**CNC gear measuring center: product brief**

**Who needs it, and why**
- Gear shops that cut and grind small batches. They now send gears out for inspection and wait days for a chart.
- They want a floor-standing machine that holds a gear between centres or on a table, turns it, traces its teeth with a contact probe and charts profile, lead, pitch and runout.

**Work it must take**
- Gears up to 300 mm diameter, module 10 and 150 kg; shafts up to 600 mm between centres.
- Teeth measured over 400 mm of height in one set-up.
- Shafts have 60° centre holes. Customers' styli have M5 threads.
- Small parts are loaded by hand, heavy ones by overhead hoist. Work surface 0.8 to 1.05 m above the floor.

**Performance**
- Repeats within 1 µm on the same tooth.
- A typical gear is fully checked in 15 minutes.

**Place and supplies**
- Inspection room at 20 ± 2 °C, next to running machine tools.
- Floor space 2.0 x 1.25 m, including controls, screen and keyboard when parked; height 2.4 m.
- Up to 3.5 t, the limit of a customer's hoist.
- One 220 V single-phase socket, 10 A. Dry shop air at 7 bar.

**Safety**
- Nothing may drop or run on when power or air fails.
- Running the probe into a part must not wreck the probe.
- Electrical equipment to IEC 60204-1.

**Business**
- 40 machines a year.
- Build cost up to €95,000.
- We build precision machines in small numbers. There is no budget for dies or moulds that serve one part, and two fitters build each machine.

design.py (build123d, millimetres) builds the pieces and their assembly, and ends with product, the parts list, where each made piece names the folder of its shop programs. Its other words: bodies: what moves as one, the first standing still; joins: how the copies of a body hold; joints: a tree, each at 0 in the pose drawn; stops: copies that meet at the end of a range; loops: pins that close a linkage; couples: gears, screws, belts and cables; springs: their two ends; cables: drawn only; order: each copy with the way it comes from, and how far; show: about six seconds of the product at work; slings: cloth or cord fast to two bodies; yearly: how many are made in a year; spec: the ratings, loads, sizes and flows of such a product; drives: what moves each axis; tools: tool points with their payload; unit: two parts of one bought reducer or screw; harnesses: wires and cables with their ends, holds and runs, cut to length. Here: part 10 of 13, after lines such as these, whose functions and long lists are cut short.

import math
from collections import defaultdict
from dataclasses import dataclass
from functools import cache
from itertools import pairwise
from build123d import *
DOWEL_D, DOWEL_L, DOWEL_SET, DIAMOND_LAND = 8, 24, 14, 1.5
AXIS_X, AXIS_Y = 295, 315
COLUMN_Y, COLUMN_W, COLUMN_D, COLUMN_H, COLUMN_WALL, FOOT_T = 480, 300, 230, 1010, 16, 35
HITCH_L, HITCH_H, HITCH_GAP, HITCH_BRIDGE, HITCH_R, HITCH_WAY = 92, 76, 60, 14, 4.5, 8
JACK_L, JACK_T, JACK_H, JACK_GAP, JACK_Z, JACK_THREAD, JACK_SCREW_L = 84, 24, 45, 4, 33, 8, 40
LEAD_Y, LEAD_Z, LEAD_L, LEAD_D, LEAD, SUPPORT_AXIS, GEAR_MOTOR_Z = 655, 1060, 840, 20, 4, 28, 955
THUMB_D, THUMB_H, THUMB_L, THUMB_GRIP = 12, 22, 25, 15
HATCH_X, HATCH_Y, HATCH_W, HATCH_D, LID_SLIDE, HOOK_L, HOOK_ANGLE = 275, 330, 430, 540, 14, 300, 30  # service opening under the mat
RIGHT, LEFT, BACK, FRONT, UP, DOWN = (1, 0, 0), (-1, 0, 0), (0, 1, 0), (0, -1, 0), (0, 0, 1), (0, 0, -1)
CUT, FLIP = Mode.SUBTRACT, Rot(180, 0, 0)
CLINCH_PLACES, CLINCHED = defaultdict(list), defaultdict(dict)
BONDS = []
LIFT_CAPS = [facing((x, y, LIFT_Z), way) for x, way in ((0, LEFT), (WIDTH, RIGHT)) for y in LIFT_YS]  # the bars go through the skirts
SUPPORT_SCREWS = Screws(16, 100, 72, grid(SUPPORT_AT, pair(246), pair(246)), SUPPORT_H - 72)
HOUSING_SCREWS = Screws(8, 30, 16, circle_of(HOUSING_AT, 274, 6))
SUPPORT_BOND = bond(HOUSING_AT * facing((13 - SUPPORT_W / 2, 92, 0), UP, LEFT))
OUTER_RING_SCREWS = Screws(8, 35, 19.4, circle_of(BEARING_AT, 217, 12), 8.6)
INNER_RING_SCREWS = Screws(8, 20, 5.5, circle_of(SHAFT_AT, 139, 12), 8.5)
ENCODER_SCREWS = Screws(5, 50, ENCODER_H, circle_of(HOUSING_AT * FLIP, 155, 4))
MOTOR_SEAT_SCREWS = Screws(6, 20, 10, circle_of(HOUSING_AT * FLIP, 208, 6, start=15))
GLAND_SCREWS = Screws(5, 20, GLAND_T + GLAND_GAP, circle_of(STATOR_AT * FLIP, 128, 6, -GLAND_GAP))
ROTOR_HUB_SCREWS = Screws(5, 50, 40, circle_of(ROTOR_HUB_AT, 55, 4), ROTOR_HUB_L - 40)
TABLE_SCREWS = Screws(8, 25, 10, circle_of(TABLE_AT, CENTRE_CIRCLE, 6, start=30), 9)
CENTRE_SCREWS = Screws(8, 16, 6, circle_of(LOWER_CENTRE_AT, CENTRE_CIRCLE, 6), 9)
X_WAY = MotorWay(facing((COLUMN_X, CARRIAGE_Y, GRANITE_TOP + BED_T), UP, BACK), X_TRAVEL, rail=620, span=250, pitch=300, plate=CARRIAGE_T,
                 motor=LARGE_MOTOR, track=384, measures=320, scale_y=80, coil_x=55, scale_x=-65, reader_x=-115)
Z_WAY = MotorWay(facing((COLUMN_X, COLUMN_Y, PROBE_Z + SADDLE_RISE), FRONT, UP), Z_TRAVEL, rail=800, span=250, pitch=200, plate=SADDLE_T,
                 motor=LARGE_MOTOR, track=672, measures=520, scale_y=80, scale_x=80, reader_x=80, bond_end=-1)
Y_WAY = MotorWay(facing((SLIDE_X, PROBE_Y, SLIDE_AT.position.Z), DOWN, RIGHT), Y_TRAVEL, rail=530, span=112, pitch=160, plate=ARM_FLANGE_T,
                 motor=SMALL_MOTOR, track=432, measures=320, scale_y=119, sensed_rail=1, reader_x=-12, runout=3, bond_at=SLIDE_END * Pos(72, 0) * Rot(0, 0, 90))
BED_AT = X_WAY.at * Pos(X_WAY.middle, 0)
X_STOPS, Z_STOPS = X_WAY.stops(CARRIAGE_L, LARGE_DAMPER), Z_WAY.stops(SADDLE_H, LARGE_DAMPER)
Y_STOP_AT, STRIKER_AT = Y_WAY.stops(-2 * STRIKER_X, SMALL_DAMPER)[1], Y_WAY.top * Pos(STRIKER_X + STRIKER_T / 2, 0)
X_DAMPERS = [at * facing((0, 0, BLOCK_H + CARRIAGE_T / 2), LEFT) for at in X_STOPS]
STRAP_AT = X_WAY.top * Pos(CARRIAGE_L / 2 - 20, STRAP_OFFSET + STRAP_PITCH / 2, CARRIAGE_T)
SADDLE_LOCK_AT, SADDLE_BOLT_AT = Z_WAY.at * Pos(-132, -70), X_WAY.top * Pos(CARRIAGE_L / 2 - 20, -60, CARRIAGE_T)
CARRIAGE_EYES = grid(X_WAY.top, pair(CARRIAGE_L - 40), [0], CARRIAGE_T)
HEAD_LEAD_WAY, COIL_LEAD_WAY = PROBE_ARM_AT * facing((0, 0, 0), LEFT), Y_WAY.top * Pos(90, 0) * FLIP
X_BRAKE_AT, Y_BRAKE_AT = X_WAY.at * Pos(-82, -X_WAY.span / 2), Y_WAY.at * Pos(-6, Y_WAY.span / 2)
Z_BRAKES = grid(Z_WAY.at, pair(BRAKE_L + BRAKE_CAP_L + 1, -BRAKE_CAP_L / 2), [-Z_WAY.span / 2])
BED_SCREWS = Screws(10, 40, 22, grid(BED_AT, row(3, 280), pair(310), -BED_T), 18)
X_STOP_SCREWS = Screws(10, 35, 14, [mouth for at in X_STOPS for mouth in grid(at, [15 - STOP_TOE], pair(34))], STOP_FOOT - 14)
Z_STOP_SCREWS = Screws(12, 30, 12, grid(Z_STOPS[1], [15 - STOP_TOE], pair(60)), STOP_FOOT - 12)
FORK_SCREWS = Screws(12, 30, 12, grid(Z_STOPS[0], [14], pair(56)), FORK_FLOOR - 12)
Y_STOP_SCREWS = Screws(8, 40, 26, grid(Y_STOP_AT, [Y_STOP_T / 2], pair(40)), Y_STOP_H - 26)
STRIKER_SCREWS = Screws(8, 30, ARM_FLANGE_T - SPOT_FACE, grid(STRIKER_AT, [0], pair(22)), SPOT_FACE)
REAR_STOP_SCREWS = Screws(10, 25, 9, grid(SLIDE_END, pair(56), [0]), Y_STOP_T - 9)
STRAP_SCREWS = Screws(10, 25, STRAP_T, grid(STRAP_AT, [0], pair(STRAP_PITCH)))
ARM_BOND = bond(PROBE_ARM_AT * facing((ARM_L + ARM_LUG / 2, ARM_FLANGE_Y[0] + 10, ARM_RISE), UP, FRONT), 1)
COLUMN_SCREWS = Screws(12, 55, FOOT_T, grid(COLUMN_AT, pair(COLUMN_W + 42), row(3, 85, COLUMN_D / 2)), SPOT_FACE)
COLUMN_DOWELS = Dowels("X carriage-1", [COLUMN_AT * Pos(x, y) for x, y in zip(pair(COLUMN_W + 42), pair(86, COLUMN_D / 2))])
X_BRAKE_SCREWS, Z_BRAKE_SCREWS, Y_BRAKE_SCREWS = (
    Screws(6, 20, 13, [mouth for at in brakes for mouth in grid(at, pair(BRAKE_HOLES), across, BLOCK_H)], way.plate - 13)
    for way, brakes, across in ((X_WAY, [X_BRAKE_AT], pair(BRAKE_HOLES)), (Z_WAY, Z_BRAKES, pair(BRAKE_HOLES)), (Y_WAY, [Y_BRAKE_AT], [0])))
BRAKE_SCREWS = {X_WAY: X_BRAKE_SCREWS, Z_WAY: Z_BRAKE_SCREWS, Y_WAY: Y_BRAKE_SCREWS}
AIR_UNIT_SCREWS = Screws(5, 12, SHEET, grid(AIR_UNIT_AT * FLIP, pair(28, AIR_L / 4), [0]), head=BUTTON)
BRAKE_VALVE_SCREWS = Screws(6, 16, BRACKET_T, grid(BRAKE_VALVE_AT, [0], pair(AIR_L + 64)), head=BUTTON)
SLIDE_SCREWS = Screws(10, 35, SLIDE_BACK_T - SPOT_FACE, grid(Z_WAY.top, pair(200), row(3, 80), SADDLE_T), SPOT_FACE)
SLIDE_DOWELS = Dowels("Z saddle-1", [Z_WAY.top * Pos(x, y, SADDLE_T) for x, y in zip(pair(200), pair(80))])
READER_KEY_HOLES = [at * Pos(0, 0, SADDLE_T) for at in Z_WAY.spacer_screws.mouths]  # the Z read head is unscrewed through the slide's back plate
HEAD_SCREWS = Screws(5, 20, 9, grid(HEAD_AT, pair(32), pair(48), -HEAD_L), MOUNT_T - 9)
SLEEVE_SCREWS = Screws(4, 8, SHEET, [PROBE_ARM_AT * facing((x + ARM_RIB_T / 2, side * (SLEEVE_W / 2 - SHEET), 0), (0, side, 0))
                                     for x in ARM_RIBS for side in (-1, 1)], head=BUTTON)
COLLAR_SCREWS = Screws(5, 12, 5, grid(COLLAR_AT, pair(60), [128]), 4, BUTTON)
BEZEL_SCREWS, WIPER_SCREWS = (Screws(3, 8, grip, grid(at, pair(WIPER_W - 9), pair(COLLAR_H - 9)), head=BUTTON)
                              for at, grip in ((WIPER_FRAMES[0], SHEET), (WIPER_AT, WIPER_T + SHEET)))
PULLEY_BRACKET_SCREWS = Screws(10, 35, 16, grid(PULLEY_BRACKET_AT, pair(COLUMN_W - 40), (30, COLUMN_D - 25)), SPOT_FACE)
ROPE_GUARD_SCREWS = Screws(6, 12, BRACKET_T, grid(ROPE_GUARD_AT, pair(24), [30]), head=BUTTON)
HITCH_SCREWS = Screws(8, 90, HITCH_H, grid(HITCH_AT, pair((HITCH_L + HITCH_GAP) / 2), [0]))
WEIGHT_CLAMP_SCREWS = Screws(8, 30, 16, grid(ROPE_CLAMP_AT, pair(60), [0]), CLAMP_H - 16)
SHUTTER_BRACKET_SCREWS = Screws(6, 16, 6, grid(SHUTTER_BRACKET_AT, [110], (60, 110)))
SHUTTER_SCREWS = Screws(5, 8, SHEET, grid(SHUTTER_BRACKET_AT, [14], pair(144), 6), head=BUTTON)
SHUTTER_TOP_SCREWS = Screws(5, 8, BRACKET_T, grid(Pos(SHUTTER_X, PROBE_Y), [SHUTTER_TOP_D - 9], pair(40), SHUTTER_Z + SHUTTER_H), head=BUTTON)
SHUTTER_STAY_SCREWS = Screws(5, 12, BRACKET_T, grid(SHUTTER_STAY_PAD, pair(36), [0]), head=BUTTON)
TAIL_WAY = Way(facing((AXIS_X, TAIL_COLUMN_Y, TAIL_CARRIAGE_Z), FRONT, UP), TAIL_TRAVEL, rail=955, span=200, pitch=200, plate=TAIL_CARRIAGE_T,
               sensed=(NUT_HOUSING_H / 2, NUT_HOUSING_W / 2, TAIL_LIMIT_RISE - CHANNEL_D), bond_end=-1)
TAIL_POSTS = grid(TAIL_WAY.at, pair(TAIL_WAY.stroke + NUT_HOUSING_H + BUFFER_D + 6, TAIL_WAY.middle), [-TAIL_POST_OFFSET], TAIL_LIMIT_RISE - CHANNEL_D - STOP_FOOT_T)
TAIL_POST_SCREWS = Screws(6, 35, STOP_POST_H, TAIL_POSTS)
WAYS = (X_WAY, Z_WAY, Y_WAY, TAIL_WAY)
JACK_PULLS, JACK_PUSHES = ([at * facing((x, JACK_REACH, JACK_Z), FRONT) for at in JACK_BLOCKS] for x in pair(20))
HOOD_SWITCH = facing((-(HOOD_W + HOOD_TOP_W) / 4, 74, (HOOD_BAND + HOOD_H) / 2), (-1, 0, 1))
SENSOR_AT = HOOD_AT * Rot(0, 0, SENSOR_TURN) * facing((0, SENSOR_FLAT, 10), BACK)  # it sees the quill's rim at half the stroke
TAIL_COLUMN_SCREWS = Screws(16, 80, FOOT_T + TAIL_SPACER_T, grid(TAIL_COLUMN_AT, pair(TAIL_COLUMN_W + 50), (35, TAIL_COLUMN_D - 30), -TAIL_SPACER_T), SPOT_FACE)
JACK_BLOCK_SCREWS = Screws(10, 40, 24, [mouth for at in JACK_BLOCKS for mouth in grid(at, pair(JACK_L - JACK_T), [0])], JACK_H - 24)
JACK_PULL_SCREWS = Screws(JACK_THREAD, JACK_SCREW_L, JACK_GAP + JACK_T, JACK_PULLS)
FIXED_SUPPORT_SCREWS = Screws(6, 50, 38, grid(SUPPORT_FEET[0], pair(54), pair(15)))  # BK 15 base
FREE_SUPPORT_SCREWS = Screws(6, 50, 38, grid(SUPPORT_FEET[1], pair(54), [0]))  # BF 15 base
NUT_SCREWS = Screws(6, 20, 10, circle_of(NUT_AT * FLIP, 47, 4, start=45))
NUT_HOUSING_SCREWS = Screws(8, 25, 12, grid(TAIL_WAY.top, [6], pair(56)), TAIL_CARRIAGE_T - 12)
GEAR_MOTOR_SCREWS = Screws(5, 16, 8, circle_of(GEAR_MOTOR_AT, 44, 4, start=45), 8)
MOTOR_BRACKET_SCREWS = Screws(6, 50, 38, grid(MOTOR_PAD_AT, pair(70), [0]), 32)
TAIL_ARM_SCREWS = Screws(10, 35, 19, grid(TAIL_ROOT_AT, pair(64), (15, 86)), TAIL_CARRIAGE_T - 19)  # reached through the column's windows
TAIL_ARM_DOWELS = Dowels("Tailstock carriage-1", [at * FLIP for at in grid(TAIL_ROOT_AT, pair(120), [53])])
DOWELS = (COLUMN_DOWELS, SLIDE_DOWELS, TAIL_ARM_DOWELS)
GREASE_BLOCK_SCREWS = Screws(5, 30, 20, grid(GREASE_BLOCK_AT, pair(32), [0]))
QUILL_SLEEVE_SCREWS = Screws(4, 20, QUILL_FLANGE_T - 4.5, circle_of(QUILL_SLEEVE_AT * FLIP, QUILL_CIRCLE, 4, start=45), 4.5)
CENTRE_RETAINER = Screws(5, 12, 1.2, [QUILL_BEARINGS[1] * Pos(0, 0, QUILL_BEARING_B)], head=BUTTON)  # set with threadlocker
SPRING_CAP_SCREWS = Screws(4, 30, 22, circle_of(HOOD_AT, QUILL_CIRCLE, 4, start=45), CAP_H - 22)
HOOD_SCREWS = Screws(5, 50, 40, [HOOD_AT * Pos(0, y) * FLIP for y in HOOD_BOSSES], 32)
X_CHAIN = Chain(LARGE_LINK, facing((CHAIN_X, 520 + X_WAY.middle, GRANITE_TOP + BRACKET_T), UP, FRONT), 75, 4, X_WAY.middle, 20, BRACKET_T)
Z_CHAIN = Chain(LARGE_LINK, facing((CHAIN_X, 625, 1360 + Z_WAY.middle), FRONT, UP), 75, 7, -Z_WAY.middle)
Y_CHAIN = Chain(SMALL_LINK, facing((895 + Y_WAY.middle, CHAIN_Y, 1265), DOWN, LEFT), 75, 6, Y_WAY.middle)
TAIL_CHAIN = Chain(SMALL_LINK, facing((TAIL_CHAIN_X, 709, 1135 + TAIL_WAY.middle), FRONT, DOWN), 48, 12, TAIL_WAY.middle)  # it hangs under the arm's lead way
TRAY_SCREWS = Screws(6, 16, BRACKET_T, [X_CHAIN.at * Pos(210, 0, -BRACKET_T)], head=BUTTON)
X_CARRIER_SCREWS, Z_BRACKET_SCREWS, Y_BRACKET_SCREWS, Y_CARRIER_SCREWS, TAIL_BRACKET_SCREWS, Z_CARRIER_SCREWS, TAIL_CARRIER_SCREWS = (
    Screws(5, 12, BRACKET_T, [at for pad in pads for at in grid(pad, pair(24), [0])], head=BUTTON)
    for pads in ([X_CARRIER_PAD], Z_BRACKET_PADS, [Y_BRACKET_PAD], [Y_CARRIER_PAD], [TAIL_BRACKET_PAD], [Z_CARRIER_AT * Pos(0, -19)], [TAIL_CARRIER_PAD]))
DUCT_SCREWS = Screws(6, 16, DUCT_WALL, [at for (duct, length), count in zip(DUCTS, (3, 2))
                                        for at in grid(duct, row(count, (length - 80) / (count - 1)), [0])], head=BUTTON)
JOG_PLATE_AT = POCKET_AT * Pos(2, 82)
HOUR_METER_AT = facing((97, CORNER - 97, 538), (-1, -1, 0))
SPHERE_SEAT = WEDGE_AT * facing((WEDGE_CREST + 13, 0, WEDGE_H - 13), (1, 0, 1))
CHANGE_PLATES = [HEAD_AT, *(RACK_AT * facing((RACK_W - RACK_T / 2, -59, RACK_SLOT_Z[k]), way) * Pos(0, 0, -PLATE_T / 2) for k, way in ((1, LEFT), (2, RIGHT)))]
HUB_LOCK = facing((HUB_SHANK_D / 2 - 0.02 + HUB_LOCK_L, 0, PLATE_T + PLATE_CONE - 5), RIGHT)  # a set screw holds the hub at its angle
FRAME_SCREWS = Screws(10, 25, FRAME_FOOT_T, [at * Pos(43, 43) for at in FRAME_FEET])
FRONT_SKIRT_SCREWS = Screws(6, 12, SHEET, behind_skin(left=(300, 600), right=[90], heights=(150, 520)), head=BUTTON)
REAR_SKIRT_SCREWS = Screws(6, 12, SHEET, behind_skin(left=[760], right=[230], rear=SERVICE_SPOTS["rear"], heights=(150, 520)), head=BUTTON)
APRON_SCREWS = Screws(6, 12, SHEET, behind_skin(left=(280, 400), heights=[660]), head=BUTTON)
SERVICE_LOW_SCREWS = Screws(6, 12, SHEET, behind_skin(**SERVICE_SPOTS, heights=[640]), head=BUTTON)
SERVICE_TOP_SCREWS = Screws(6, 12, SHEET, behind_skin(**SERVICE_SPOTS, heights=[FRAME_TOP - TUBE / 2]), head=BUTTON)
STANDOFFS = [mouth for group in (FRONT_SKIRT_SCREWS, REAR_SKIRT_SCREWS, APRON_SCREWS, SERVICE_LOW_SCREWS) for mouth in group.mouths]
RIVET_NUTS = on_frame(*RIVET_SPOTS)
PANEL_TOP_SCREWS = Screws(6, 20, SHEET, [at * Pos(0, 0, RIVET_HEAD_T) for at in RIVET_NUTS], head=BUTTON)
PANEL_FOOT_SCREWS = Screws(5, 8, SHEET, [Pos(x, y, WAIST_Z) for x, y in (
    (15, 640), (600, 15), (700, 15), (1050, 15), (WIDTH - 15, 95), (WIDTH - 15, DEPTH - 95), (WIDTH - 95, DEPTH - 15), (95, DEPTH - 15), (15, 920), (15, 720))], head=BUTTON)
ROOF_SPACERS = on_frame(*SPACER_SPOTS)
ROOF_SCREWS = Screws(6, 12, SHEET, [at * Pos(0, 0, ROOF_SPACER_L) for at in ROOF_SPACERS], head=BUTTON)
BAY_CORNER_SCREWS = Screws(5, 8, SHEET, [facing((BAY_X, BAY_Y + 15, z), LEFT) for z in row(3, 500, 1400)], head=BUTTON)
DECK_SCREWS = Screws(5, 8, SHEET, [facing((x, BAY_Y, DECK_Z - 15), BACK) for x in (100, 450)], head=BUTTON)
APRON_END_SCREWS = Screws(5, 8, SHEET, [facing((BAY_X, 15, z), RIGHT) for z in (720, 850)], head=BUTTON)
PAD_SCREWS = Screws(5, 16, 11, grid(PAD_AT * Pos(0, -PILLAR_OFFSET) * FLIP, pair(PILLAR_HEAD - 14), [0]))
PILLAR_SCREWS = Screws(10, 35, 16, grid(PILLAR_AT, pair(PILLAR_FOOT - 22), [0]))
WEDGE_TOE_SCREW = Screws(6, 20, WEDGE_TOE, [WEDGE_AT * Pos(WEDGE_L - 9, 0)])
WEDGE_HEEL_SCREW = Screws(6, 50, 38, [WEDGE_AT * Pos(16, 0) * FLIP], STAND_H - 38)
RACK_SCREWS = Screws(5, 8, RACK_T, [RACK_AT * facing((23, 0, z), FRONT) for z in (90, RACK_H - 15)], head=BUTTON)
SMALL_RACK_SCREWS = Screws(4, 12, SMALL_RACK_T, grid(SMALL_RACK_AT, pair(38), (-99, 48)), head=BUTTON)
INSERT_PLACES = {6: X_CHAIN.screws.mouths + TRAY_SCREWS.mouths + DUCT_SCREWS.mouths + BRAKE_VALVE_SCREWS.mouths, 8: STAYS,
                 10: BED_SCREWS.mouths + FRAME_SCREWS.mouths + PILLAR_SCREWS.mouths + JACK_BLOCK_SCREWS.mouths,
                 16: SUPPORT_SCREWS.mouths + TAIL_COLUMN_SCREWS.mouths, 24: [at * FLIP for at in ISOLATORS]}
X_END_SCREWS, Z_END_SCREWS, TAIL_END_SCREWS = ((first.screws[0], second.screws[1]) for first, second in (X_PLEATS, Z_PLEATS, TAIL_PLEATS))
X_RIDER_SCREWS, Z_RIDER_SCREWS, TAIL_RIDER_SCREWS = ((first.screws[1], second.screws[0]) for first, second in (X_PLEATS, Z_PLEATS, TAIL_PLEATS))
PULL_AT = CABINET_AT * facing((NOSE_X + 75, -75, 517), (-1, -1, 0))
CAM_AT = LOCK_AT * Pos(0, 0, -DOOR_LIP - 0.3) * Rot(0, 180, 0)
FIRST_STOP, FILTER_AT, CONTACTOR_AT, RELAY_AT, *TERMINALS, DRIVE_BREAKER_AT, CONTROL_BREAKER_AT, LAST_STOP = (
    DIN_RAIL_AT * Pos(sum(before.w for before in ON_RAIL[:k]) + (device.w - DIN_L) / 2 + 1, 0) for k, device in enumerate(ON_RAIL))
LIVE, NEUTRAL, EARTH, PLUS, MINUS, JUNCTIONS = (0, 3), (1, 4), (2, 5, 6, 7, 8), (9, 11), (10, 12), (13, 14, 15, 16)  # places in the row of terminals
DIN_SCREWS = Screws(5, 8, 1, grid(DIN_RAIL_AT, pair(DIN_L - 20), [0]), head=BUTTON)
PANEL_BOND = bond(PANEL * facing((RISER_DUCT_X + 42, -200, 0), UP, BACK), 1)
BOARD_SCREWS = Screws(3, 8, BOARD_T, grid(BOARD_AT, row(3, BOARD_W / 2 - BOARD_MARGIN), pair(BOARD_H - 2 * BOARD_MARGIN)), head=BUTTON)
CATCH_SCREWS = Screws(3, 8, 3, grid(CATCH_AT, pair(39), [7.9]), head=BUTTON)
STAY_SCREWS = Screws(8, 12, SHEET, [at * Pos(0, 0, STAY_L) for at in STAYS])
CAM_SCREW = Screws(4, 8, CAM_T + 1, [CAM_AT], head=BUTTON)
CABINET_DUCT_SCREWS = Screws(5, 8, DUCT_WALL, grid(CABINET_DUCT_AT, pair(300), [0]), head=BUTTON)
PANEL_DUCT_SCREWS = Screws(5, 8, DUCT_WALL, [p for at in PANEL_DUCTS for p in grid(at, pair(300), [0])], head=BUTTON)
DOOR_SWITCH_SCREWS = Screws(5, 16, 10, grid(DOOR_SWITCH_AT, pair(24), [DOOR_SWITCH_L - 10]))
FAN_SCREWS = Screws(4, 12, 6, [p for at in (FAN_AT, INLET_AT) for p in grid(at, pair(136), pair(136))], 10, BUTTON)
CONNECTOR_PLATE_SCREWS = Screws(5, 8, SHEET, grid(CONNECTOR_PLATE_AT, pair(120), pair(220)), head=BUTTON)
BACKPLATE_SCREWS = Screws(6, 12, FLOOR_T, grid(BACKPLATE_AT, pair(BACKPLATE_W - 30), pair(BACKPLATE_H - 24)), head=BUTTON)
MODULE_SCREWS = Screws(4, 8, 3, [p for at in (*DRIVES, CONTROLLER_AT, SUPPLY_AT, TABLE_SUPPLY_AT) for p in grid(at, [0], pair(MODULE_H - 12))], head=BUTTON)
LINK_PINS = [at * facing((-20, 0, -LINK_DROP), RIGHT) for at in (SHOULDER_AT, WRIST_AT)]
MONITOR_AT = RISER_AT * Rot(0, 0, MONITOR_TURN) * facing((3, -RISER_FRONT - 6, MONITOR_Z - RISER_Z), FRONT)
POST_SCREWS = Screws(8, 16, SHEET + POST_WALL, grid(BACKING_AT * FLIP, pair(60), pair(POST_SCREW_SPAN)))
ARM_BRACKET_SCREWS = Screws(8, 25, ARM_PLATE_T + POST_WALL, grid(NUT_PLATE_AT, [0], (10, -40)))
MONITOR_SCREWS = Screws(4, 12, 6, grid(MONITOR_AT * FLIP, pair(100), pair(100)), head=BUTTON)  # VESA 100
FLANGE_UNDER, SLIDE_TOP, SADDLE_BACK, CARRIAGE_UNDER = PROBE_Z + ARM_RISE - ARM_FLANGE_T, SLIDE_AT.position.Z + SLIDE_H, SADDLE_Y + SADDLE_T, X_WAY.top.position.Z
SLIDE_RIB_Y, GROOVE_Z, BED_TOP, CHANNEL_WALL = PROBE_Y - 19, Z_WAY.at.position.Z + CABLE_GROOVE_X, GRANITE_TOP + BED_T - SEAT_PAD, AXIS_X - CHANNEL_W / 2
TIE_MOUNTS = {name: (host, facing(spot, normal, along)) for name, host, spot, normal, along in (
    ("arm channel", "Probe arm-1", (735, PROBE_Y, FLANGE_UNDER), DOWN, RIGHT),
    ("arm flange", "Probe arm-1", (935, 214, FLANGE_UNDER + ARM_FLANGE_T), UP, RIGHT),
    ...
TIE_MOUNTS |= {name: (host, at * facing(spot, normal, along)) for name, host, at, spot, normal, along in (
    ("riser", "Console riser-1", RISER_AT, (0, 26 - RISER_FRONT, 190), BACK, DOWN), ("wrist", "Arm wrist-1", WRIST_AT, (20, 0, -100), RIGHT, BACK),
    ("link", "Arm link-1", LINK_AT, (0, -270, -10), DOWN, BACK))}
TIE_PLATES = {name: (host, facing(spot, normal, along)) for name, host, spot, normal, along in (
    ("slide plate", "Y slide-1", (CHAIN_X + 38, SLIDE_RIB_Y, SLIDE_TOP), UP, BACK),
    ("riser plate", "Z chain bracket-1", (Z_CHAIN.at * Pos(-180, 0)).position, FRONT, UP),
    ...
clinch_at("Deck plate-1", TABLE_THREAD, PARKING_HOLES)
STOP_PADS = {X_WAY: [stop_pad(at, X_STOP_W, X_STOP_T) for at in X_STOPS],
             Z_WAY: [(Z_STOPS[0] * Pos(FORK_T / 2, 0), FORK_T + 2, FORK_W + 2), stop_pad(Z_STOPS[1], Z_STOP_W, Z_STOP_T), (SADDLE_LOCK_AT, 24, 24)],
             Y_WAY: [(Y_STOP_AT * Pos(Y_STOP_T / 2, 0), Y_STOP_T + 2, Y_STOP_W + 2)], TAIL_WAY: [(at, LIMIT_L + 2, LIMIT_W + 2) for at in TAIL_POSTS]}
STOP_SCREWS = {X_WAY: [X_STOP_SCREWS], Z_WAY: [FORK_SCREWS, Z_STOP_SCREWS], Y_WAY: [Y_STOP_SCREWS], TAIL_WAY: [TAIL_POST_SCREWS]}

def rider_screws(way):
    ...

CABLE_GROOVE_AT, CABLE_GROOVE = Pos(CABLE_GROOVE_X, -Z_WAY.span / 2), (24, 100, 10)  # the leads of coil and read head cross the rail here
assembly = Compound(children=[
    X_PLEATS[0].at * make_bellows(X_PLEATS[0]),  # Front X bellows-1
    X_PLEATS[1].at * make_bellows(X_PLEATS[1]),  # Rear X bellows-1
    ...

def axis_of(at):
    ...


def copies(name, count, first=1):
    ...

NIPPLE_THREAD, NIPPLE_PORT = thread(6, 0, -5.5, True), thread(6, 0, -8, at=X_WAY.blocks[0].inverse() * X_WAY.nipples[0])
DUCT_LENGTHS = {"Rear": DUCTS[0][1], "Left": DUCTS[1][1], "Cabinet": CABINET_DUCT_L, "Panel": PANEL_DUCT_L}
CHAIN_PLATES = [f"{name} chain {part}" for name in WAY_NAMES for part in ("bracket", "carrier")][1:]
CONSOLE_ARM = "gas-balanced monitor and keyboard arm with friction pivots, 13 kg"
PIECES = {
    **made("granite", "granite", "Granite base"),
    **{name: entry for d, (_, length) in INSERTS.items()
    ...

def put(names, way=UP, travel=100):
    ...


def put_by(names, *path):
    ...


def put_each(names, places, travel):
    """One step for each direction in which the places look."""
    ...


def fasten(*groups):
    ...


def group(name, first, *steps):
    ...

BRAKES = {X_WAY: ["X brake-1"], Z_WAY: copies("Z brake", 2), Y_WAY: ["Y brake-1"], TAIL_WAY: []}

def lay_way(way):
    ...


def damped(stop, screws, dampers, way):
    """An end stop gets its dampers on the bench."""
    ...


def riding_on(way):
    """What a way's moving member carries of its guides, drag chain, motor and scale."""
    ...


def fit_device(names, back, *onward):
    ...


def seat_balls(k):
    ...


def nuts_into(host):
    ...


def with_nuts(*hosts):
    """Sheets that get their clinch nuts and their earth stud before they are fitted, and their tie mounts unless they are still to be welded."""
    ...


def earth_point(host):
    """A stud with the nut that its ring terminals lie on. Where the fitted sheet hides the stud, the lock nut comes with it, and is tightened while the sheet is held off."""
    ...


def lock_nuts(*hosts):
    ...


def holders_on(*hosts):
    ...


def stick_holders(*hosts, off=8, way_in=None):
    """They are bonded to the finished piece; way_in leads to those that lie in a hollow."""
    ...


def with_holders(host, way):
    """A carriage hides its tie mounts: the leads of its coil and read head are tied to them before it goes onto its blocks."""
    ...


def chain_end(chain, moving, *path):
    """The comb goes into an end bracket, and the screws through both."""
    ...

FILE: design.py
def bond_parts(screw):
    k = BONDS.index(screw) + 1
    return [f"Earth washer-{k}", *screw.names]


def earth_washers(*screws):
    return [put(bond_parts(screw)[0], axis_of(screw.mouths[0]), 15) for screw in screws]


def stylus_set(k, stylus, way):
    out = axis_of(CHANGE_PLATES[k - 1])
    return [group(f"stylus set {k}", f"Change plate-{k}", put([f"Keeper disc-{k}", *seat_balls(k)], [-v for v in out], 10), put(f"Stylus hub-{k}", out, 15),
                  put(f"Hub set screw-{k}", axis_of(CHANGE_PLATES[k - 1] * HUB_LOCK), 30), *([put(stylus, out, 15)] if stylus else [])),
            put(f"@stylus set {k}", way, 30 if way is LEFT else 100)]


def names_of(*groups):
    return [name for screws in groups for name in screws.names]


def bearing(name, k):
    return [f"{name} bearing inner ring-{k}", f"{name} bearing outer ring-{k}"]


def pinned(dowels):
    return put_each(dowels.names, dowels.mouths, DOWEL_L)


def fit(name, screws):
    """A piece that comes from the side of its screws' heads."""
    return [put(name, axis_of(screws.mouths[0]), 40), *fasten(screws)]


FRAME_TUBES = [f"{side} frame tube-1" for side in ("Front", "Right", "Rear", "Left", "Tailstock", "Probe")]
ARM_PARTS = [f"{name}-1" for name, entry in PIECES.items() if entry.get("bought") == CONSOLE_ARM]
TERMINAL_NAMES = {place: f"{piece}-{k}" for piece, places in (("Terminal", LIVE + PLUS + JUNCTIONS), ("Return terminal", NEUTRAL + MINUS), ("Earth terminal", EARTH))
                  for k, place in enumerate(places, 1)}
RAIL_GEAR = ["End stop-1", "Mains filter-1", "Contactor-1", "Safety relay-1", *map(TERMINAL_NAMES.get, range(len(TERMINALS))), *copies("Breaker", 2), "End stop-2"]
BRIDGED = {name: TERMINAL_NAMES[places[0]] for name, places in zip(copies("Mains bridge", 2) + copies("Supply bridge", 2), (LIVE, NEUTRAL, PLUS, MINUS))}
DRIVE_NAMES = [*copies("Servo drive", 3), "Table drive-1"]
PANEL_DUCT_NAMES = ["Panel duct-1", "Lower panel duct-1", "Upright panel duct-1"]
HOLDERS = {name: f"{piece}-{k}" for piece, places in (("Tie mount", TIE_MOUNTS), ("Tie plate", TIE_PLATES)) for k, name in enumerate(places, 1)}
TOWER_STUDS, CABINET_STUDS = ("Tailstock wall-1", "Left panel-1", "Corner panel-1", "Front panel-1", "Probe wall-1"), ("Cabinet side-1", "Connector plate-1")
ARM_AXIS = axis_of(LINK_PINS[0] * FLIP)

ROPE_ENDS = [f"{side} rope end" for side in ("left", "middle", "right")]
BODIES = {
    "frame": ["Granite base-1"],
    # The pinion only stands between the centres, and is taken round by friction
    "table": ["Table-1", "Spindle shaft-1", "Table bearing inner ring-1", "Encoder hub-1", "Spindle washer-1", "Spindle nut-1", "Torque rotor-1",
              "Rotor hub-1", "Lower centre-1", "Pinion-1", *names_of(ROTOR_HUB_SCREWS, INNER_RING_SCREWS, TABLE_SCREWS, CENTRE_SCREWS)],
    "column": ["X carriage-1", *riding_on(X_WAY), "Measuring column-1", *copies("Z rail", 2), *bond_parts(Z_WAY.bond), "Transport strap-1", "Saddle bolt-1",
               "Upper Z stop-1", "Lower Z stop-1", *copies("Z damper", 4), "Shutter stay-1",
               *names_of(STRAP_SCREWS, FORK_SCREWS, Z_STOP_SCREWS, SHUTTER_STAY_SCREWS, SHUTTER_TOP_SCREWS),
               *copies("Limit switch", 2, 3), *Z_WAY.limit_screws.names, "Z magnet track-1", "Z scale-1",
               *copies("Guide rod", 2), "Pulley bracket-1", "Pulley axle-1", "Axle nut-1", "Pulley spacer-1", *copies("Pulley bearing inner ring", 2),
               *copies("Pulley washer", 2), "Z chain bracket-1", *CLINCHED["Z chain bracket-1"], "Z chain comb-1", "Rope guard-1", *copies("Weight buffer", 4),
               "Shutter bracket-1", "Shutter frame-1", *CLINCHED["Shutter frame-1"], "Lower Z bellows-1", "Upper Z bellows-1",
               *names_of(COLUMN_DOWELS, X_CARRIER_SCREWS, Z_BRACKET_SCREWS, Z_CHAIN.screws, ROPE_GUARD_SCREWS),
               *names_of(COLUMN_SCREWS, Z_WAY.rail_screws, Z_WAY.track_screws, Z_WAY.scale_screws, PULLEY_BRACKET_SCREWS,
                         SHUTTER_BRACKET_SCREWS, SHUTTER_SCREWS, *X_RIDER_SCREWS, *Z_END_SCREWS)],
    "saddle": ["Z saddle-1", *riding_on(Z_WAY), "Y slide-1", *copies("Y rail", 2), "Front Y stop-1", "Rear Y stop-1", *copies("Y damper", 2),
               "Rope hitch-1", *copies("Rope spring", 3),
               *copies("Limit switch", 2, 5), *Y_WAY.limit_screws.names, "Y magnet track-1", "Y scale-1", "Probe collar-1",
               "Y chain bracket-1", *CLINCHED["Y chain bracket-1"], "Y chain comb-1", *names_of(SLIDE_DOWELS, Z_CARRIER_SCREWS, Y_BRACKET_SCREWS, Y_CHAIN.screws),
               *names_of(HITCH_SCREWS, SLIDE_SCREWS, Y_WAY.rail_screws, Y_STOP_SCREWS, REAR_STOP_SCREWS, Y_WAY.track_screws, Y_WAY.scale_screws,
                         COLLAR_SCREWS, BEZEL_SCREWS, WIPER_SCREWS, *Z_RIDER_SCREWS), "Sleeve wiper-1", *copies("Wiper frame", 2), *bond_parts(Y_WAY.bond)],
    # The stylus set deflects with the head's own slides, and a crash knocks it off its magnet
    "probe": ["Probe arm-1", *riding_on(Y_WAY), "Scanning head-1", "Head magnet-1", *copies("Head sleeve", 2), "Change plate-1", "Keeper disc-1", "Stylus hub-1",
              "Stylus-1", "Hub set screw-1", *seat_balls(1), "Head mount-1", "Y striker-1",
              *names_of(HEAD_SCREWS, SLEEVE_SCREWS, Y_CARRIER_SCREWS, STRIKER_SCREWS), *bond_parts(ARM_BOND)],
    "lower spare set": ["Change plate-2", "Keeper disc-2", "Stylus hub-2", "Hub set screw-2", *seat_balls(2)],
    "upper spare set": ["Change plate-3", "Keeper disc-3", "Stylus hub-3", "Stylus-2", "Hub set screw-3", *seat_balls(3)],
    "counterweight": ["Counterweight-1", *copies("Weight bush", 2), "Slotted bush-1", "Rope clamp-1", *copies("Rope stop", 3), *WEIGHT_CLAMP_SCREWS.names],
    "pulley": ["Pulley-1", *copies("Pulley bearing outer ring", 2)],
    **{name: [f"Rope stud-{k}", f"Rope nut-{k}"] for k, name in enumerate(ROPE_ENDS, 1)},
    "tailstock": ["Tailstock carriage-1", *riding_on(TAIL_WAY), "Lead nut-1", "Nut housing-1", "Tailstock arm-1", "Tailstock cover-1", "Tailstock rocker-1",
                  "Quill sleeve-1", "Ball cage-1", "Spring cap-1", "Quill spring-1", "Quill key-1", "Preload sensor-1", "Sensor nut-1", "Grease nipple-1",
                  *names_of(TAIL_ARM_DOWELS, TAIL_CARRIER_SCREWS),
                  *names_of(NUT_SCREWS, NUT_HOUSING_SCREWS, TAIL_ARM_SCREWS, QUILL_SLEEVE_SCREWS, SPRING_CAP_SCREWS, HOOD_SCREWS, *TAIL_RIDER_SCREWS)],
    "lead screw": ["Lead screw-1", "Fixed support inner ring-1", "Free support inner ring-1", "Lead screw lock nut-1", "Lead screw circlip-1", "Coupling-1",
                   "Gear motor shaft-1"],
    "quill": ["Quill-1", *copies("Centre bearing outer ring", 2)],
    "upper centre": ["Upper centre-1", *copies("Centre bearing inner ring", 2), "Centre spacer-1", "Centre washer-1", *CENTRE_RETAINER.names],
    "door": ["Cabinet door-1", "Door pull-1", "Hinge door leaf-1", "Earth stud-2", "Earth nut-2", "Earth lock nut-2"],
    "door lock": ["Door lock-1", "Lock cam-1", "Cam washer-1", *CAM_SCREW.names],
    "arm shoulder": ["Arm shoulder-1", "Link pin-1"], "arm beam": ["Arm beam-1"], "arm link": ["Arm link-1"],
    "arm wrist": ["Arm wrist-1", "Link pin-2"],
    "console": ["Console riser-1", "Keyboard tray-1", "Tray handle-1", "Keyboard-1", "Monitor-1", "Screen-1",
                *MONITOR_SCREWS.names],
    "front stop": ["Stop button head-1"], "side stop": ["Stop button head-2"],
    "left joystick": ["Joystick lever-1"], "right joystick": ["Joystick lever-2"], "main switch": ["Main switch knob-1"],
}
BODIES |= {body: names + holders_on(*names) for body, names in BODIES.items() if body != "frame"}

ORDER = [
    {"put": ["Granite base-1"]},
    *(step for d, places in INSERT_PLACES.items() for step in put_each(copies(f"Insert M{d}", len(places)), places, 70)),
    *put_each(copies("Cover standoff", len(STANDOFFS)), STANDOFFS, 40),
    put(copies("Isolator", 4), DOWN, 60), *stick_holders("Granite base-1"),
    # Rotary table
    put("Spindle support-1"), *fasten(SUPPORT_SCREWS), group("rotor", "Rotor hub-1", put("Torque rotor-1", DOWN)),
    group("spindle", "Spindle housing-1", put(bearing("Table", 1)), *fasten(OUTER_RING_SCREWS), put("Spindle shaft-1", UP, 220), *fasten(INNER_RING_SCREWS),
          put(["Encoder body-1", "Encoder hub-1"], DOWN, 150), *fasten(ENCODER_SCREWS), put("Spindle washer-1", DOWN), put("Spindle nut-1", DOWN),
          put("@rotor", DOWN), *fasten(ROTOR_HUB_SCREWS), put("Motor seat-1", DOWN, 150), *fasten(MOTOR_SEAT_SCREWS),
          put(["Torque stator-1", "Torque windings-1", "Torque motor leads-1"], DOWN), put("Motor gland-1", DOWN), *fasten(GLAND_SCREWS),
          put("Grease fitting-2", BACK, 20)),
    put("@spindle", UP, 200), *fasten(HOUSING_SCREWS), put("Table-1"), *fasten(TABLE_SCREWS), put("Lower centre-1"), *fasten(CENTRE_SCREWS),
    # X and Z
    put("X bed-1"), *fasten(BED_SCREWS), *stick_holders("X bed-1"), *lay_way(X_WAY), *with_holders("X carriage-1", UP), *fasten(*rider_screws(X_WAY)),
    *fit(copies("X stop", 2), X_STOP_SCREWS), *put_each(copies("X damper", 2), X_DAMPERS, 20), *fit("Transport strap-1", STRAP_SCREWS),
    *pinned(COLUMN_DOWELS), put("Measuring column-1"), *fasten(COLUMN_SCREWS), *lay_way(Z_WAY),
    *fit("Lower Z stop-1", Z_STOP_SCREWS), put(copies("Z damper", 2, 3), UP, 20), *with_holders("Z saddle-1", FRONT), *fasten(*rider_screws(Z_WAY)),
    *damped("Upper Z stop-1", FORK_SCREWS, copies("Z damper", 2), DOWN),
    group("hitch", "Rope hitch-1", put(copies("Rope stud", 3)), *(put(copies(name, 3), DOWN, HITCH_H) for name in ("Rope spring", "Rope nut"))),
    put("@hitch"), *fasten(HITCH_SCREWS), put(copies("Guide rod", 2), UP, COLUMN_H), put(copies("Weight buffer", 2), UP, COLUMN_H),
    group("rope ends", "Rope clamp-1", put(copies("Rope stop", 3), DOWN, 20)),
    group("weight", "Counterweight-1", put("Weight bush-1", DOWN, 30), put(["Weight bush-2", "Slotted bush-1"], UP, 30), put("@rope ends"), *fasten(WEIGHT_CLAMP_SCREWS)),
    group("column head", "Pulley bracket-1", put(copies("Weight buffer", 2, 3), DOWN, 20)),
    put("@weight", UP, 600), put("@column head"), *fasten(PULLEY_BRACKET_SCREWS),
    group("pulley", "Pulley-1", put(bearing("Pulley", 1), LEFT, 30), put("Pulley spacer-1", RIGHT, 50), put(bearing("Pulley", 2), RIGHT, 30),
          put("Pulley washer-1", LEFT, 20), put("Pulley washer-2", RIGHT, 20)),
    put("@pulley", UP, 150), put("Pulley axle-1", LEFT, 120), put("Axle nut-1", RIGHT, 30), *fit("Rope guard-1", ROPE_GUARD_SCREWS),
    # Y
    *with_nuts(*(f"{name}-1" for name in CHAIN_PLATES)),
    group("probe arm", "Probe arm-1", *fit("@Y chain carrier-1 with nuts", Y_CARRIER_SCREWS), *earth_washers(ARM_BOND), *fasten(ARM_BOND),
          *stick_holders("Probe arm-1"), put("Y striker-1"), *fasten(STRIKER_SCREWS)),
    group("radial slide", "Y slide-1", *stick_holders("Y slide-1"), *lay_way(Y_WAY), *damped("Front Y stop-1", Y_STOP_SCREWS, "Y damper-1", RIGHT),
          put("@probe arm", DOWN), *fasten(*rider_screws(Y_WAY)), *damped("Rear Y stop-1", REAR_STOP_SCREWS, "Y damper-2", LEFT)),
    *pinned(SLIDE_DOWELS), put("@radial slide", FRONT), *fasten(SLIDE_SCREWS), put("Saddle bolt-1", UP, 20),
    # Tailstock column
    *fit(copies("Jack block", 3), JACK_BLOCK_SCREWS), put(copies("Levelling spacer", 4)), put("Tailstock column-1"), *fasten(TAIL_COLUMN_SCREWS),
    *stick_holders("Tailstock column-1", way_in=(0, -100, 0)),
    *(step for name in ("Jack screw", "Jack lock nut") for step in put_each(copies(name, 3), JACK_PUSHES, JACK_SCREW_L)), *fasten(JACK_PULL_SCREWS), *lay_way(TAIL_WAY),
    *fit(copies("Stop post", 2), TAIL_POST_SCREWS), put(copies("Buffer", 2), FRONT),
    group("gear motor", "Motor bracket-1", put(["Gear motor-1", "Gear motor can-1", "Gear motor shaft-1"], DOWN, 50), *fasten(GEAR_MOTOR_SCREWS)),
    group("tailstock screw", ["Lead screw-1", "Lead nut-1"], put("Nut housing-1", UP, LEAD_L), *fasten(NUT_SCREWS), put("Grease nipple-1", BACK, 10),
          put(["Fixed support-1", "Fixed support inner ring-1"], DOWN), put("Lead screw lock nut-1", DOWN), put("Coupling-1", DOWN),
          put(["Free support-1", "Free support inner ring-1"]), put("Lead screw circlip-1", UP, 20)),
    put("@tailstock screw", FRONT), *fasten(FIXED_SUPPORT_SCREWS, FREE_SUPPORT_SCREWS),
    put_by("@gear motor", (0, 0, -20), (0, -100, 0)), *fasten(MOTOR_BRACKET_SCREWS),
    *with_holders("Tailstock carriage-1", FRONT), *fasten(TAIL_WAY.block_screws, NUT_HOUSING_SCREWS), *pinned(TAIL_ARM_DOWELS),
    group("grease block", "Grease block-1", put("Grease nipple-2", BACK, 10), put("Grease fitting-1", DOWN, 20)),
    *fit("@grease block", GREASE_BLOCK_SCREWS),
    # Drag chains and ducts
    *fit(["Rear duct-1", "Left duct-1"], DUCT_SCREWS),
    *fit("X chain tray-1", TRAY_SCREWS), put("X drag chain-1", UP, 30), *chain_end(X_CHAIN, False, (0, 0, 50), (100, 0, 0)),
    *fit("@X chain carrier-1 with nuts", X_CARRIER_SCREWS), *chain_end(X_CHAIN, True, (0, 0, -50), (100, 0, 0)),
    *fit("@Z chain bracket-1 with nuts", Z_BRACKET_SCREWS), put("Z drag chain-1", RIGHT), *chain_end(Z_CHAIN, False, (0, -50, 0), (100, 0, 0)),
    *fit("@Z chain carrier-1 with nuts", Z_CARRIER_SCREWS), *chain_end(Z_CHAIN, True, (0, 50, 0), (100, 0, 0)),
    *fit("@Y chain bracket-1 with nuts", Y_BRACKET_SCREWS), put("Y drag chain-1", FRONT, 60), *chain_end(Y_CHAIN, False, (0, 0, -35), (0, -100, 0)),
    *chain_end(Y_CHAIN, True, (0, 0, 35), (0, -100, 0)),
    *fit("@Tailstock chain bracket-1 with nuts", TAIL_BRACKET_SCREWS), put("Tailstock drag chain-1", LEFT, 60), *chain_end(TAIL_CHAIN, False, (0, -35, 0), (-100, 0, 0)),
    *fit("@Tailstock chain carrier-1 with nuts", TAIL_CARRIER_SCREWS),
    *fit("Brake valve-1", BRAKE_VALVE_SCREWS),
    *stick_holders("Measuring column-1", "X stop-1", "Brake valve-1", "X chain tray-1"),
    # The axes are wired while the machine stands open; then the earth screws go through their rings, and the lids onto the ducts
    *earth_washers(SUPPORT_BOND, *(way.bond for way in WAYS)), put("Pressure switch-1", UP, 20),
    *fasten(SUPPORT_BOND, *(way.bond for way in WAYS)), put(["Rear duct lid-1", "Left duct lid-1"], UP, 20),
    # Shutter, frame and inner walls
    *with_nuts("Shutter frame-1", "Front skirt-1", "Rear skirt-1", *copies("X bellows end", 2), *copies("Tailstock bellows end", 2), "Deck plate-1"),
    group("collar", "Probe collar-1", put("Sleeve wiper-1", RIGHT, 40), *fit("Wiper frame-2", WIPER_SCREWS), *fit("Wiper frame-1", BEZEL_SCREWS)),
    put("@collar", LEFT, 120), *fasten(COLLAR_SCREWS),
    put("Shutter bracket-1", UP, 30), *fasten(SHUTTER_BRACKET_SCREWS), put_by("@Shutter frame-1 with nuts", (0, 0, 3), (-40, 0, 0)),
    *(put_by(name, (0, 0, 80), (0, inward, 0), (-60, 0, 0)) for name, inward in zip(SHUTTER_SCREWS.names, (60, -60))),
    put(["Front X bellows-1", "Rear X bellows-1"], LEFT, 40), *fasten(*X_RIDER_SCREWS),
    put(["Lower Z bellows-1", "Upper Z bellows-1"], LEFT, 45), put_by(Z_END_SCREWS[0].names, (0, 0, 12), (30, 0, 0), (0, -400, 0)),
    *fasten(Z_END_SCREWS[1], *Z_RIDER_SCREWS), put("Shutter stay-1", UP, 40), *fasten(SHUTTER_STAY_SCREWS, SHUTTER_TOP_SCREWS),

    group("cover frame", "Frame post-1", put("Frame foot-1", DOWN),
          *(step for k in range(1, 6) for step in (put(FRAME_TUBES[k - 1]), put(f"Frame post-{k + 1}", DOWN), put(f"Frame foot-{k + 1}", DOWN))),
          put(FRAME_TUBES[5]), *put_each(copies("Panel boss", 4), SERVICE_TOP_SCREWS.mouths, 20), put(copies("Roof spacer", len(ROOF_SPACERS))),
          put(copies("Rivet nut", len(RIVET_NUTS)), UP, 20)),
    put("@cover frame", UP, 1400), *fasten(FRAME_SCREWS), *stick_holders("Right frame tube-1"),
    put_by("@Front skirt-1 with nuts", (0, -700, 0)), *fasten(FRONT_SKIRT_SCREWS), put("@Rear skirt-1 with nuts", BACK, 900), *fasten(REAR_SKIRT_SCREWS),
    put(["Hour meter-1", "Hour meter dial-1"], axis_of(HOUR_METER_AT), 50),
    *put_each(copies("Lifting hole cap", 4), LIFT_CAPS, 15), put(copies("Cabinet stay", 2), LEFT, 60),
    group("probe wall", "Probe wall-1", *nuts_into("Probe wall-1"), put(copies("X bellows guide", 2), RIGHT),
          *(put(f"@{name} with nuts", RIGHT) for name in copies("X bellows end", 2)), *earth_point("Probe wall-1"), *stick_holders("Probe wall-1")),
    put_by("@probe wall", (-40, 0, 0), (0, 0, 1450)), *fasten(X_END_SCREWS[0]), put_by(X_END_SCREWS[1].names, (0, -12, 0), (45, 0, 0), (0, 550, 0)),
    group("tailstock wall", "Tailstock wall-1", *nuts_into("Tailstock wall-1"), put(copies("Tailstock bellows guide", 2), BACK),
          *(put(f"@{name} with nuts", BACK) for name in copies("Tailstock bellows end", 2)), *earth_point("Tailstock wall-1"), *stick_holders("Tailstock wall-1"),
          put(["Lower tailstock bellows-1", "Upper tailstock bellows-1"], BACK), *fasten(*TAIL_END_SCREWS)),
    put_by("@tailstock wall", (0, -40, 0), (0, 0, 1450)), *fasten(BAY_CORNER_SCREWS),
    put_by(PANEL_FOOT_SCREWS.names[0], (0, 0, 180), (65, 0, 0), (0, 500, 0)), put_by(PANEL_FOOT_SCREWS.names[1], (0, 0, 180), (0, 80, 0), (700, 0, 0)),
    # Deck
    group("pad", "Pad pillar-1", put("Indicator pad-1"), put_by(PAD_SCREWS.names, (0, 0, -40), (50, 50, 0))),
    put("@pad", UP, 250), *fasten(PILLAR_SCREWS),
    group("deck", "Apron-1", *nuts_into("Apron-1"), *earth_point("Apron-1"), put("Port frame-2", LEFT, 15),
          put("Jog pocket-1", BACK), put("@Deck plate-1 with nuts"), put("Deck mat-1"), *stick_holders("Apron-1", "Deck plate-1"),
          put("Jog plate-1", axis_of(JOG_PLATE_AT)),
          *(step for k in (1, 2) for step in (*fit_device([f"Stop button body-{k}", f"Stop button head-{k}"], f"Stop contacts-{k}"),
                                              *fit_device([f"Joystick base-{k}", f"Joystick lever-{k}"], f"Joystick housing-{k}"),
                                              *fit_device(f"Black button-{k}", f"Button contact-{k}"))),
          *fit_device("Green button-1", "Lit button contact-1"), *fit_device("Fuse holder-1", "Fuse barrel-1"), put("Drive switch-1", LEFT, 30)),
    put_by("@deck", (0, 0, 40), (-30, 0, 0), (0, 0, 1500)), *fasten(APRON_SCREWS, DECK_SCREWS),
    put_by(APRON_END_SCREWS.names, (80, 0, 0), (0, 80, 0), (700, 0, 0)), put("Mat strip-1", UP, 30),
    group("sphere stand", "Sphere stand-1", *fit("Sphere wedge-1", WEDGE_TOE_SCREW), *fasten(WEDGE_HEEL_SCREW)),
    put("@sphere stand", UP, 40), put(copies("Thumb screw", 2), UP, THUMB_L + 2), put(["Sphere stem-1", "Calibration sphere-1"], axis_of(SPHERE_SEAT), 15),
    # Head
    put("Head mount-1", LEFT, 160), *fasten(HEAD_SCREWS), put("Scanning head-1", LEFT, 160), put("Head magnet-1", LEFT, 10),
    *(put(name, LEFT, 260) for name in copies("Head sleeve", 2)), *fasten(SLEEVE_SCREWS),
    # Tailstock arm
    group("quill", "Quill-1", put(bearing("Centre", 1), DOWN, 30), put("Centre spacer-1"), put(bearing("Centre", 2), UP, 60)),
    group("sleeve", "Quill sleeve-1", put("Ball cage-1"), put("Quill key-1", FRONT, 10), put("@quill"), put("Upper centre-1", DOWN, 70),
          put("Centre washer-1"), put(CENTRE_RETAINER.names)),
    put("Tailstock arm-1", FRONT), *fasten(TAIL_ARM_SCREWS, TAIL_RIDER_SCREWS[1]),
    *(put_by(name, (0, 0, -12), (0, 3, 0), (AXIS_X + 184 - at.position.X, 0, 0), (0, 500, 0)) for name, at in zip(TAIL_RIDER_SCREWS[0].names, TAIL_RIDER_SCREWS[0].mouths)),
    *(put_by(names, (0, 0, -90), (0, -200, 0)) for names in ("@sleeve", QUILL_SLEEVE_SCREWS.names)),
    *stick_holders("Tailstock arm-1"), put("Quill spring-1"), put("Spring cap-1"), *fasten(SPRING_CAP_SCREWS),
    *(put(name, axis_of(SENSOR_AT), 30) for name in ("Preload sensor-1", "Sensor nut-1")),
    put("Tailstock cover-1"), *fasten(HOOD_SCREWS), put("Tailstock rocker-1", axis_of(HOOD_SWITCH), 30),
    # Racks
    put(["Stylus rack-1", "Small rack-1"], FRONT), *fasten(RACK_SCREWS, SMALL_RACK_SCREWS),
    *stylus_set(1, "Stylus-1", LEFT), *stylus_set(2, None, FRONT), *stylus_set(3, "Stylus-2", FRONT),
    # The tailstock is aligned on the pinion's arbor while its jacks are open; then its chain's end is screwed on
    {**put_by("Pinion-1", (0, 0, 7), (0, -200, 0)),
     "aside": {name: [0, 0, 15] for body in ("tailstock", "quill", "upper centre") for name in BODIES[body]
               if name not in ("Tailstock chain comb-2", *TAIL_CHAIN.moving_screws.names)}},
    *chain_end(TAIL_CHAIN, True, (0, 35, 0), (-75, 0, 0), (0, 180, 0), (-400, 0, 0)),
    # Outer panels
    *with_nuts(*(f"{side} panel-1" for side in ("Front", "Corner", "Left", "Right", "Rear"))),
    *(put(f"@{side} panel-1 with nuts", UP, 1550) for side in ("Front", "Corner", "Left")), *fasten(PANEL_TOP_SCREWS), put(PANEL_FOOT_SCREWS.names[2:], UP, 180),
    put("Air inlet-1", BACK, 30), put_by("Air inlet nut-1", (0, -50, 0), (-200, 0, 0), (0, 200, 0)),
    put("Air unit-1", BACK, 30), put_by(AIR_UNIT_SCREWS.names, (0, -50, 0), (-200, 0, 0), (0, 200, 0)), *lock_nuts(*TOWER_STUDS),
    put("@Right panel-1 with nuts", RIGHT), put("@Rear panel-1 with nuts", BACK), *fasten(SERVICE_LOW_SCREWS, SERVICE_TOP_SCREWS),
    group("cap", "Roof-1", put("Probe fascia-1", DOWN, 130), put("Tailstock fascia-1", DOWN, 130), *earth_point("Roof-1")),
    put("@cap", UP, 150), *fasten(ROOF_SCREWS),
    # Cabinet and console
    group("electrics", "Backplate-1", *nuts_into("Backplate-1"), put(copies("Board standoff", 6), RIGHT, 15), *earth_washers(PANEL_BOND),
          *fit(PANEL_DUCT_NAMES, PANEL_DUCT_SCREWS),
          *fit([*DRIVE_NAMES, *copies("Servo drive sink", 3), "Table drive sink-1", "Table supply-1", "Motion controller-1", "Power supply-1"], MODULE_SCREWS),
          *fit("Mounting rail-1", DIN_SCREWS), put(RAIL_GEAR[::2], LEFT), put(RAIL_GEAR[1::2], LEFT), put(list(BRIDGED), LEFT, 20),
          *fit("Interface board-1", BOARD_SCREWS), *fasten(PANEL_BOND)),
    group("door", "Cabinet door-1", put(["Door pull-1", "Door lock-1"], axis_of(PULL_AT), 30), put("Lock cam-1", axis_of(CAM_AT), 10),
          *fit("Cam washer-1", CAM_SCREW), *earth_point("Cabinet door-1")),
    group("post", "Console post-1", put("Post nut plate-1", UP, 180), put("Post cap-1"), put(copies("Snap bushing", 2), FRONT, 15)),
    group("lid", "Cabinet lid-1", put("Lid hook-1", DOWN, 20), put(copies("Lid stud", 2), UP, 20), put("Cabinet mat-1")),
    *with_nuts("Catch bracket-1", "Cabinet floor-1"),
    group("cabinet side", "Cabinet side-1", *nuts_into("Cabinet side-1"), put("@Catch bracket-1 with nuts", LEFT, 30)),
    *(group(f"foot {k}", [f"Cabinet foot-{k}", f"Cabinet foot base-{k}"], put(f"Foot lock nut-{k}", UP, 60)) for k in range(1, 5)),
    group("cabinet", "Cabinet shell-1", *nuts_into("Cabinet shell-1"), put("@cabinet side", FRONT, 30), put_by("@Cabinet floor-1 with nuts", (0, 0, 10), (0, -800, 0)),
          put(copies("Weld nut", 4), UP, 30), put(copies("Backplate boss", 4), LEFT, 30), put("Post backing-1", FRONT, 30),
          put("Cabinet brow-1", FRONT), put("Cabinet top-1"), put(["Hinge fixed leaf-1", "Hinge door leaf-1"], LEFT),
          *(put(f"@foot {k}", DOWN, 60) for k in range(1, 5)),
          put("@post", BACK), put(POST_SCREWS.names, BACK),
          *earth_point("Cabinet side-1"), put("Port frame-1", RIGHT, 15),
          *(put_by(names, (-90, 0, 0), (0, 0, -200), (0, -900, 0)) for names in ("Cabinet duct-1", CABINET_DUCT_SCREWS.names)),
          group("connector plate", "Connector plate-1", *earth_point("Connector plate-1")), put("@connector plate", BACK),
          put(["Filter fan-1", "Inlet filter-1", "Spare port cap-1"], BACK), *fasten(FAN_SCREWS, CONNECTOR_PLATE_SCREWS),
          *fit_device(["Main switch body-1", "Main switch knob-1"], "Main switch block-1", (0, 0, -120)), *fit_device("Mains lamp-1", "Lamp holder-1", (0, 0, -120)),
          *fit_device("Connector-1", "Connector shell-1"), *fit_device("Network connector-1", "Network shell-1"), *fit_device("Printer connector-1", "Printer shell-1"),
          *stick_holders("Cabinet shell-1", "Cabinet floor-1", "Post backing-1", off=100, way_in=(0, -950, 0)),
          put_by("@electrics", (-70, 0, 0), (0, -850, 0)), put_by(BACKPLATE_SCREWS.names, (-220, 0, 0), (0, -850, 0)), put("Computer-1", FRONT, 600),
          put_by("Door switch-1", (0, 0, 50), (0, -200, 0)), put_by(DOOR_SWITCH_SCREWS.names, (0, 0, 50), (0, -200, 0)),
          *lock_nuts("Cabinet side-1"), put_by(lock_nuts("Connector plate-1")[0]["put"], (0, -60, 0), (0, 0, 260), (0, -900, 0)),
          *fit(["Door catch-1", "Door catch magnet-1"], CATCH_SCREWS), put("Door seal-1", DOWN, 10)),
    put("@cabinet", LEFT), put_by(STAY_SCREWS.names, (-230, 0, 0), (0, -850, 0)),
    group("console arm", ARM_PARTS, put(copies("Link pin", 2), ARM_AXIS, 70), *stick_holders(*ARM_PARTS)),
    put("@console arm", FRONT, 40), put_by(ARM_BRACKET_SCREWS.names, (0, -52, 0), (-400, 0, 0)),
    put(["Monitor-1", "Screen-1"], axis_of(MONITOR_AT), 40), *fasten(MONITOR_SCREWS),
    put("Keyboard-1", UP, 50), put(copies("Split grommet", 2), FRONT, 30),
    # All cables are landed through the open top and the doorway; then the ducts and the cabinet are closed
    put_by("Panel duct lid-3", (-20, 0, 0), (0, -500, 0)), put_by(copies("Panel duct lid", 2), (-20, 0, 0), (0, -900, 0)),
    put_by("Cabinet duct lid-1", (-90, 0, 0), (0, -60, 0), (0, 0, 120), (-500, 0, 0)),
    put_by("@lid", (0, -LID_SLIDE, 0), (0, 0, 60)), put_by(copies("Lid nut", 2), (0, 0, -150), (0, -300, 0)), put_by("@door", (0, 0, -10), (0, -100, 0)),
    put(["Key handle-1", "Key blade-1"], UP, 30), put("Loop key-1", UP, 30),
]

JOINS = [
    *([name, "Granite base-1", "glue"] for d, places in INSERT_PLACES.items() for name in copies(f"Insert M{d}", len(places))),
    *([name, "Granite base-1", "glue"] for name in copies("Cover standoff", len(STANDOFFS))),
    ["Torque rotor-1", "Rotor hub-1", "glue"],
    *([name, dowels.host, "press"] for dowels in DOWELS for name in dowels.names), ["Quill key-1", "Quill sleeve-1", "glue"],
    ["Lead screw circlip-1", "Lead screw-1", "snap"],
    *([name, f"{side} skirt-1", "snap"] for name, side in zip(copies("Lifting hole cap", 4), ("Front", "Rear", "Rear", "Rear"))),
    *([f"{name} duct lid-1", f"{name} duct-1", "snap"] for name in DUCT_LENGTHS), *([f"Panel duct lid-{k}", PANEL_DUCT_NAMES[k - 1], "snap"] for k in (2, 3)),
    *([name, host, "press"] for name, host in BRIDGED.items()),  # pushed in by hand, and held by contact springs
    *([HOLDERS[name], host, "glue"] for name, (host, _) in (TIE_MOUNTS | TIE_PLATES).items()), *([f"Split grommet-{k}", f"Snap bushing-{k}", "press"] for k in (1, 2)),
    *([name, "Counterweight-1", "press"] for name in (*copies("Weight bush", 2), "Slotted bush-1")),
    *([name, host, "glue"] for first, host in ((1, "Measuring column-1"), (3, "Pulley bracket-1")) for name in copies("Weight buffer", 2, first)),
    *([name, "Measuring column-1", "glue"] for name in copies("Guide rod", 2)),  # set with retaining compound
    *([f"Buffer-{k}", f"Stop post-{k}", "press"] for k in (1, 2)),  # stretched over the post
    *([name, "Pulley-1", "press"] for name in copies("Pulley bearing outer ring", 2)),
    *([name, "Quill-1", "press"] for name in copies("Centre bearing outer ring", 2)),
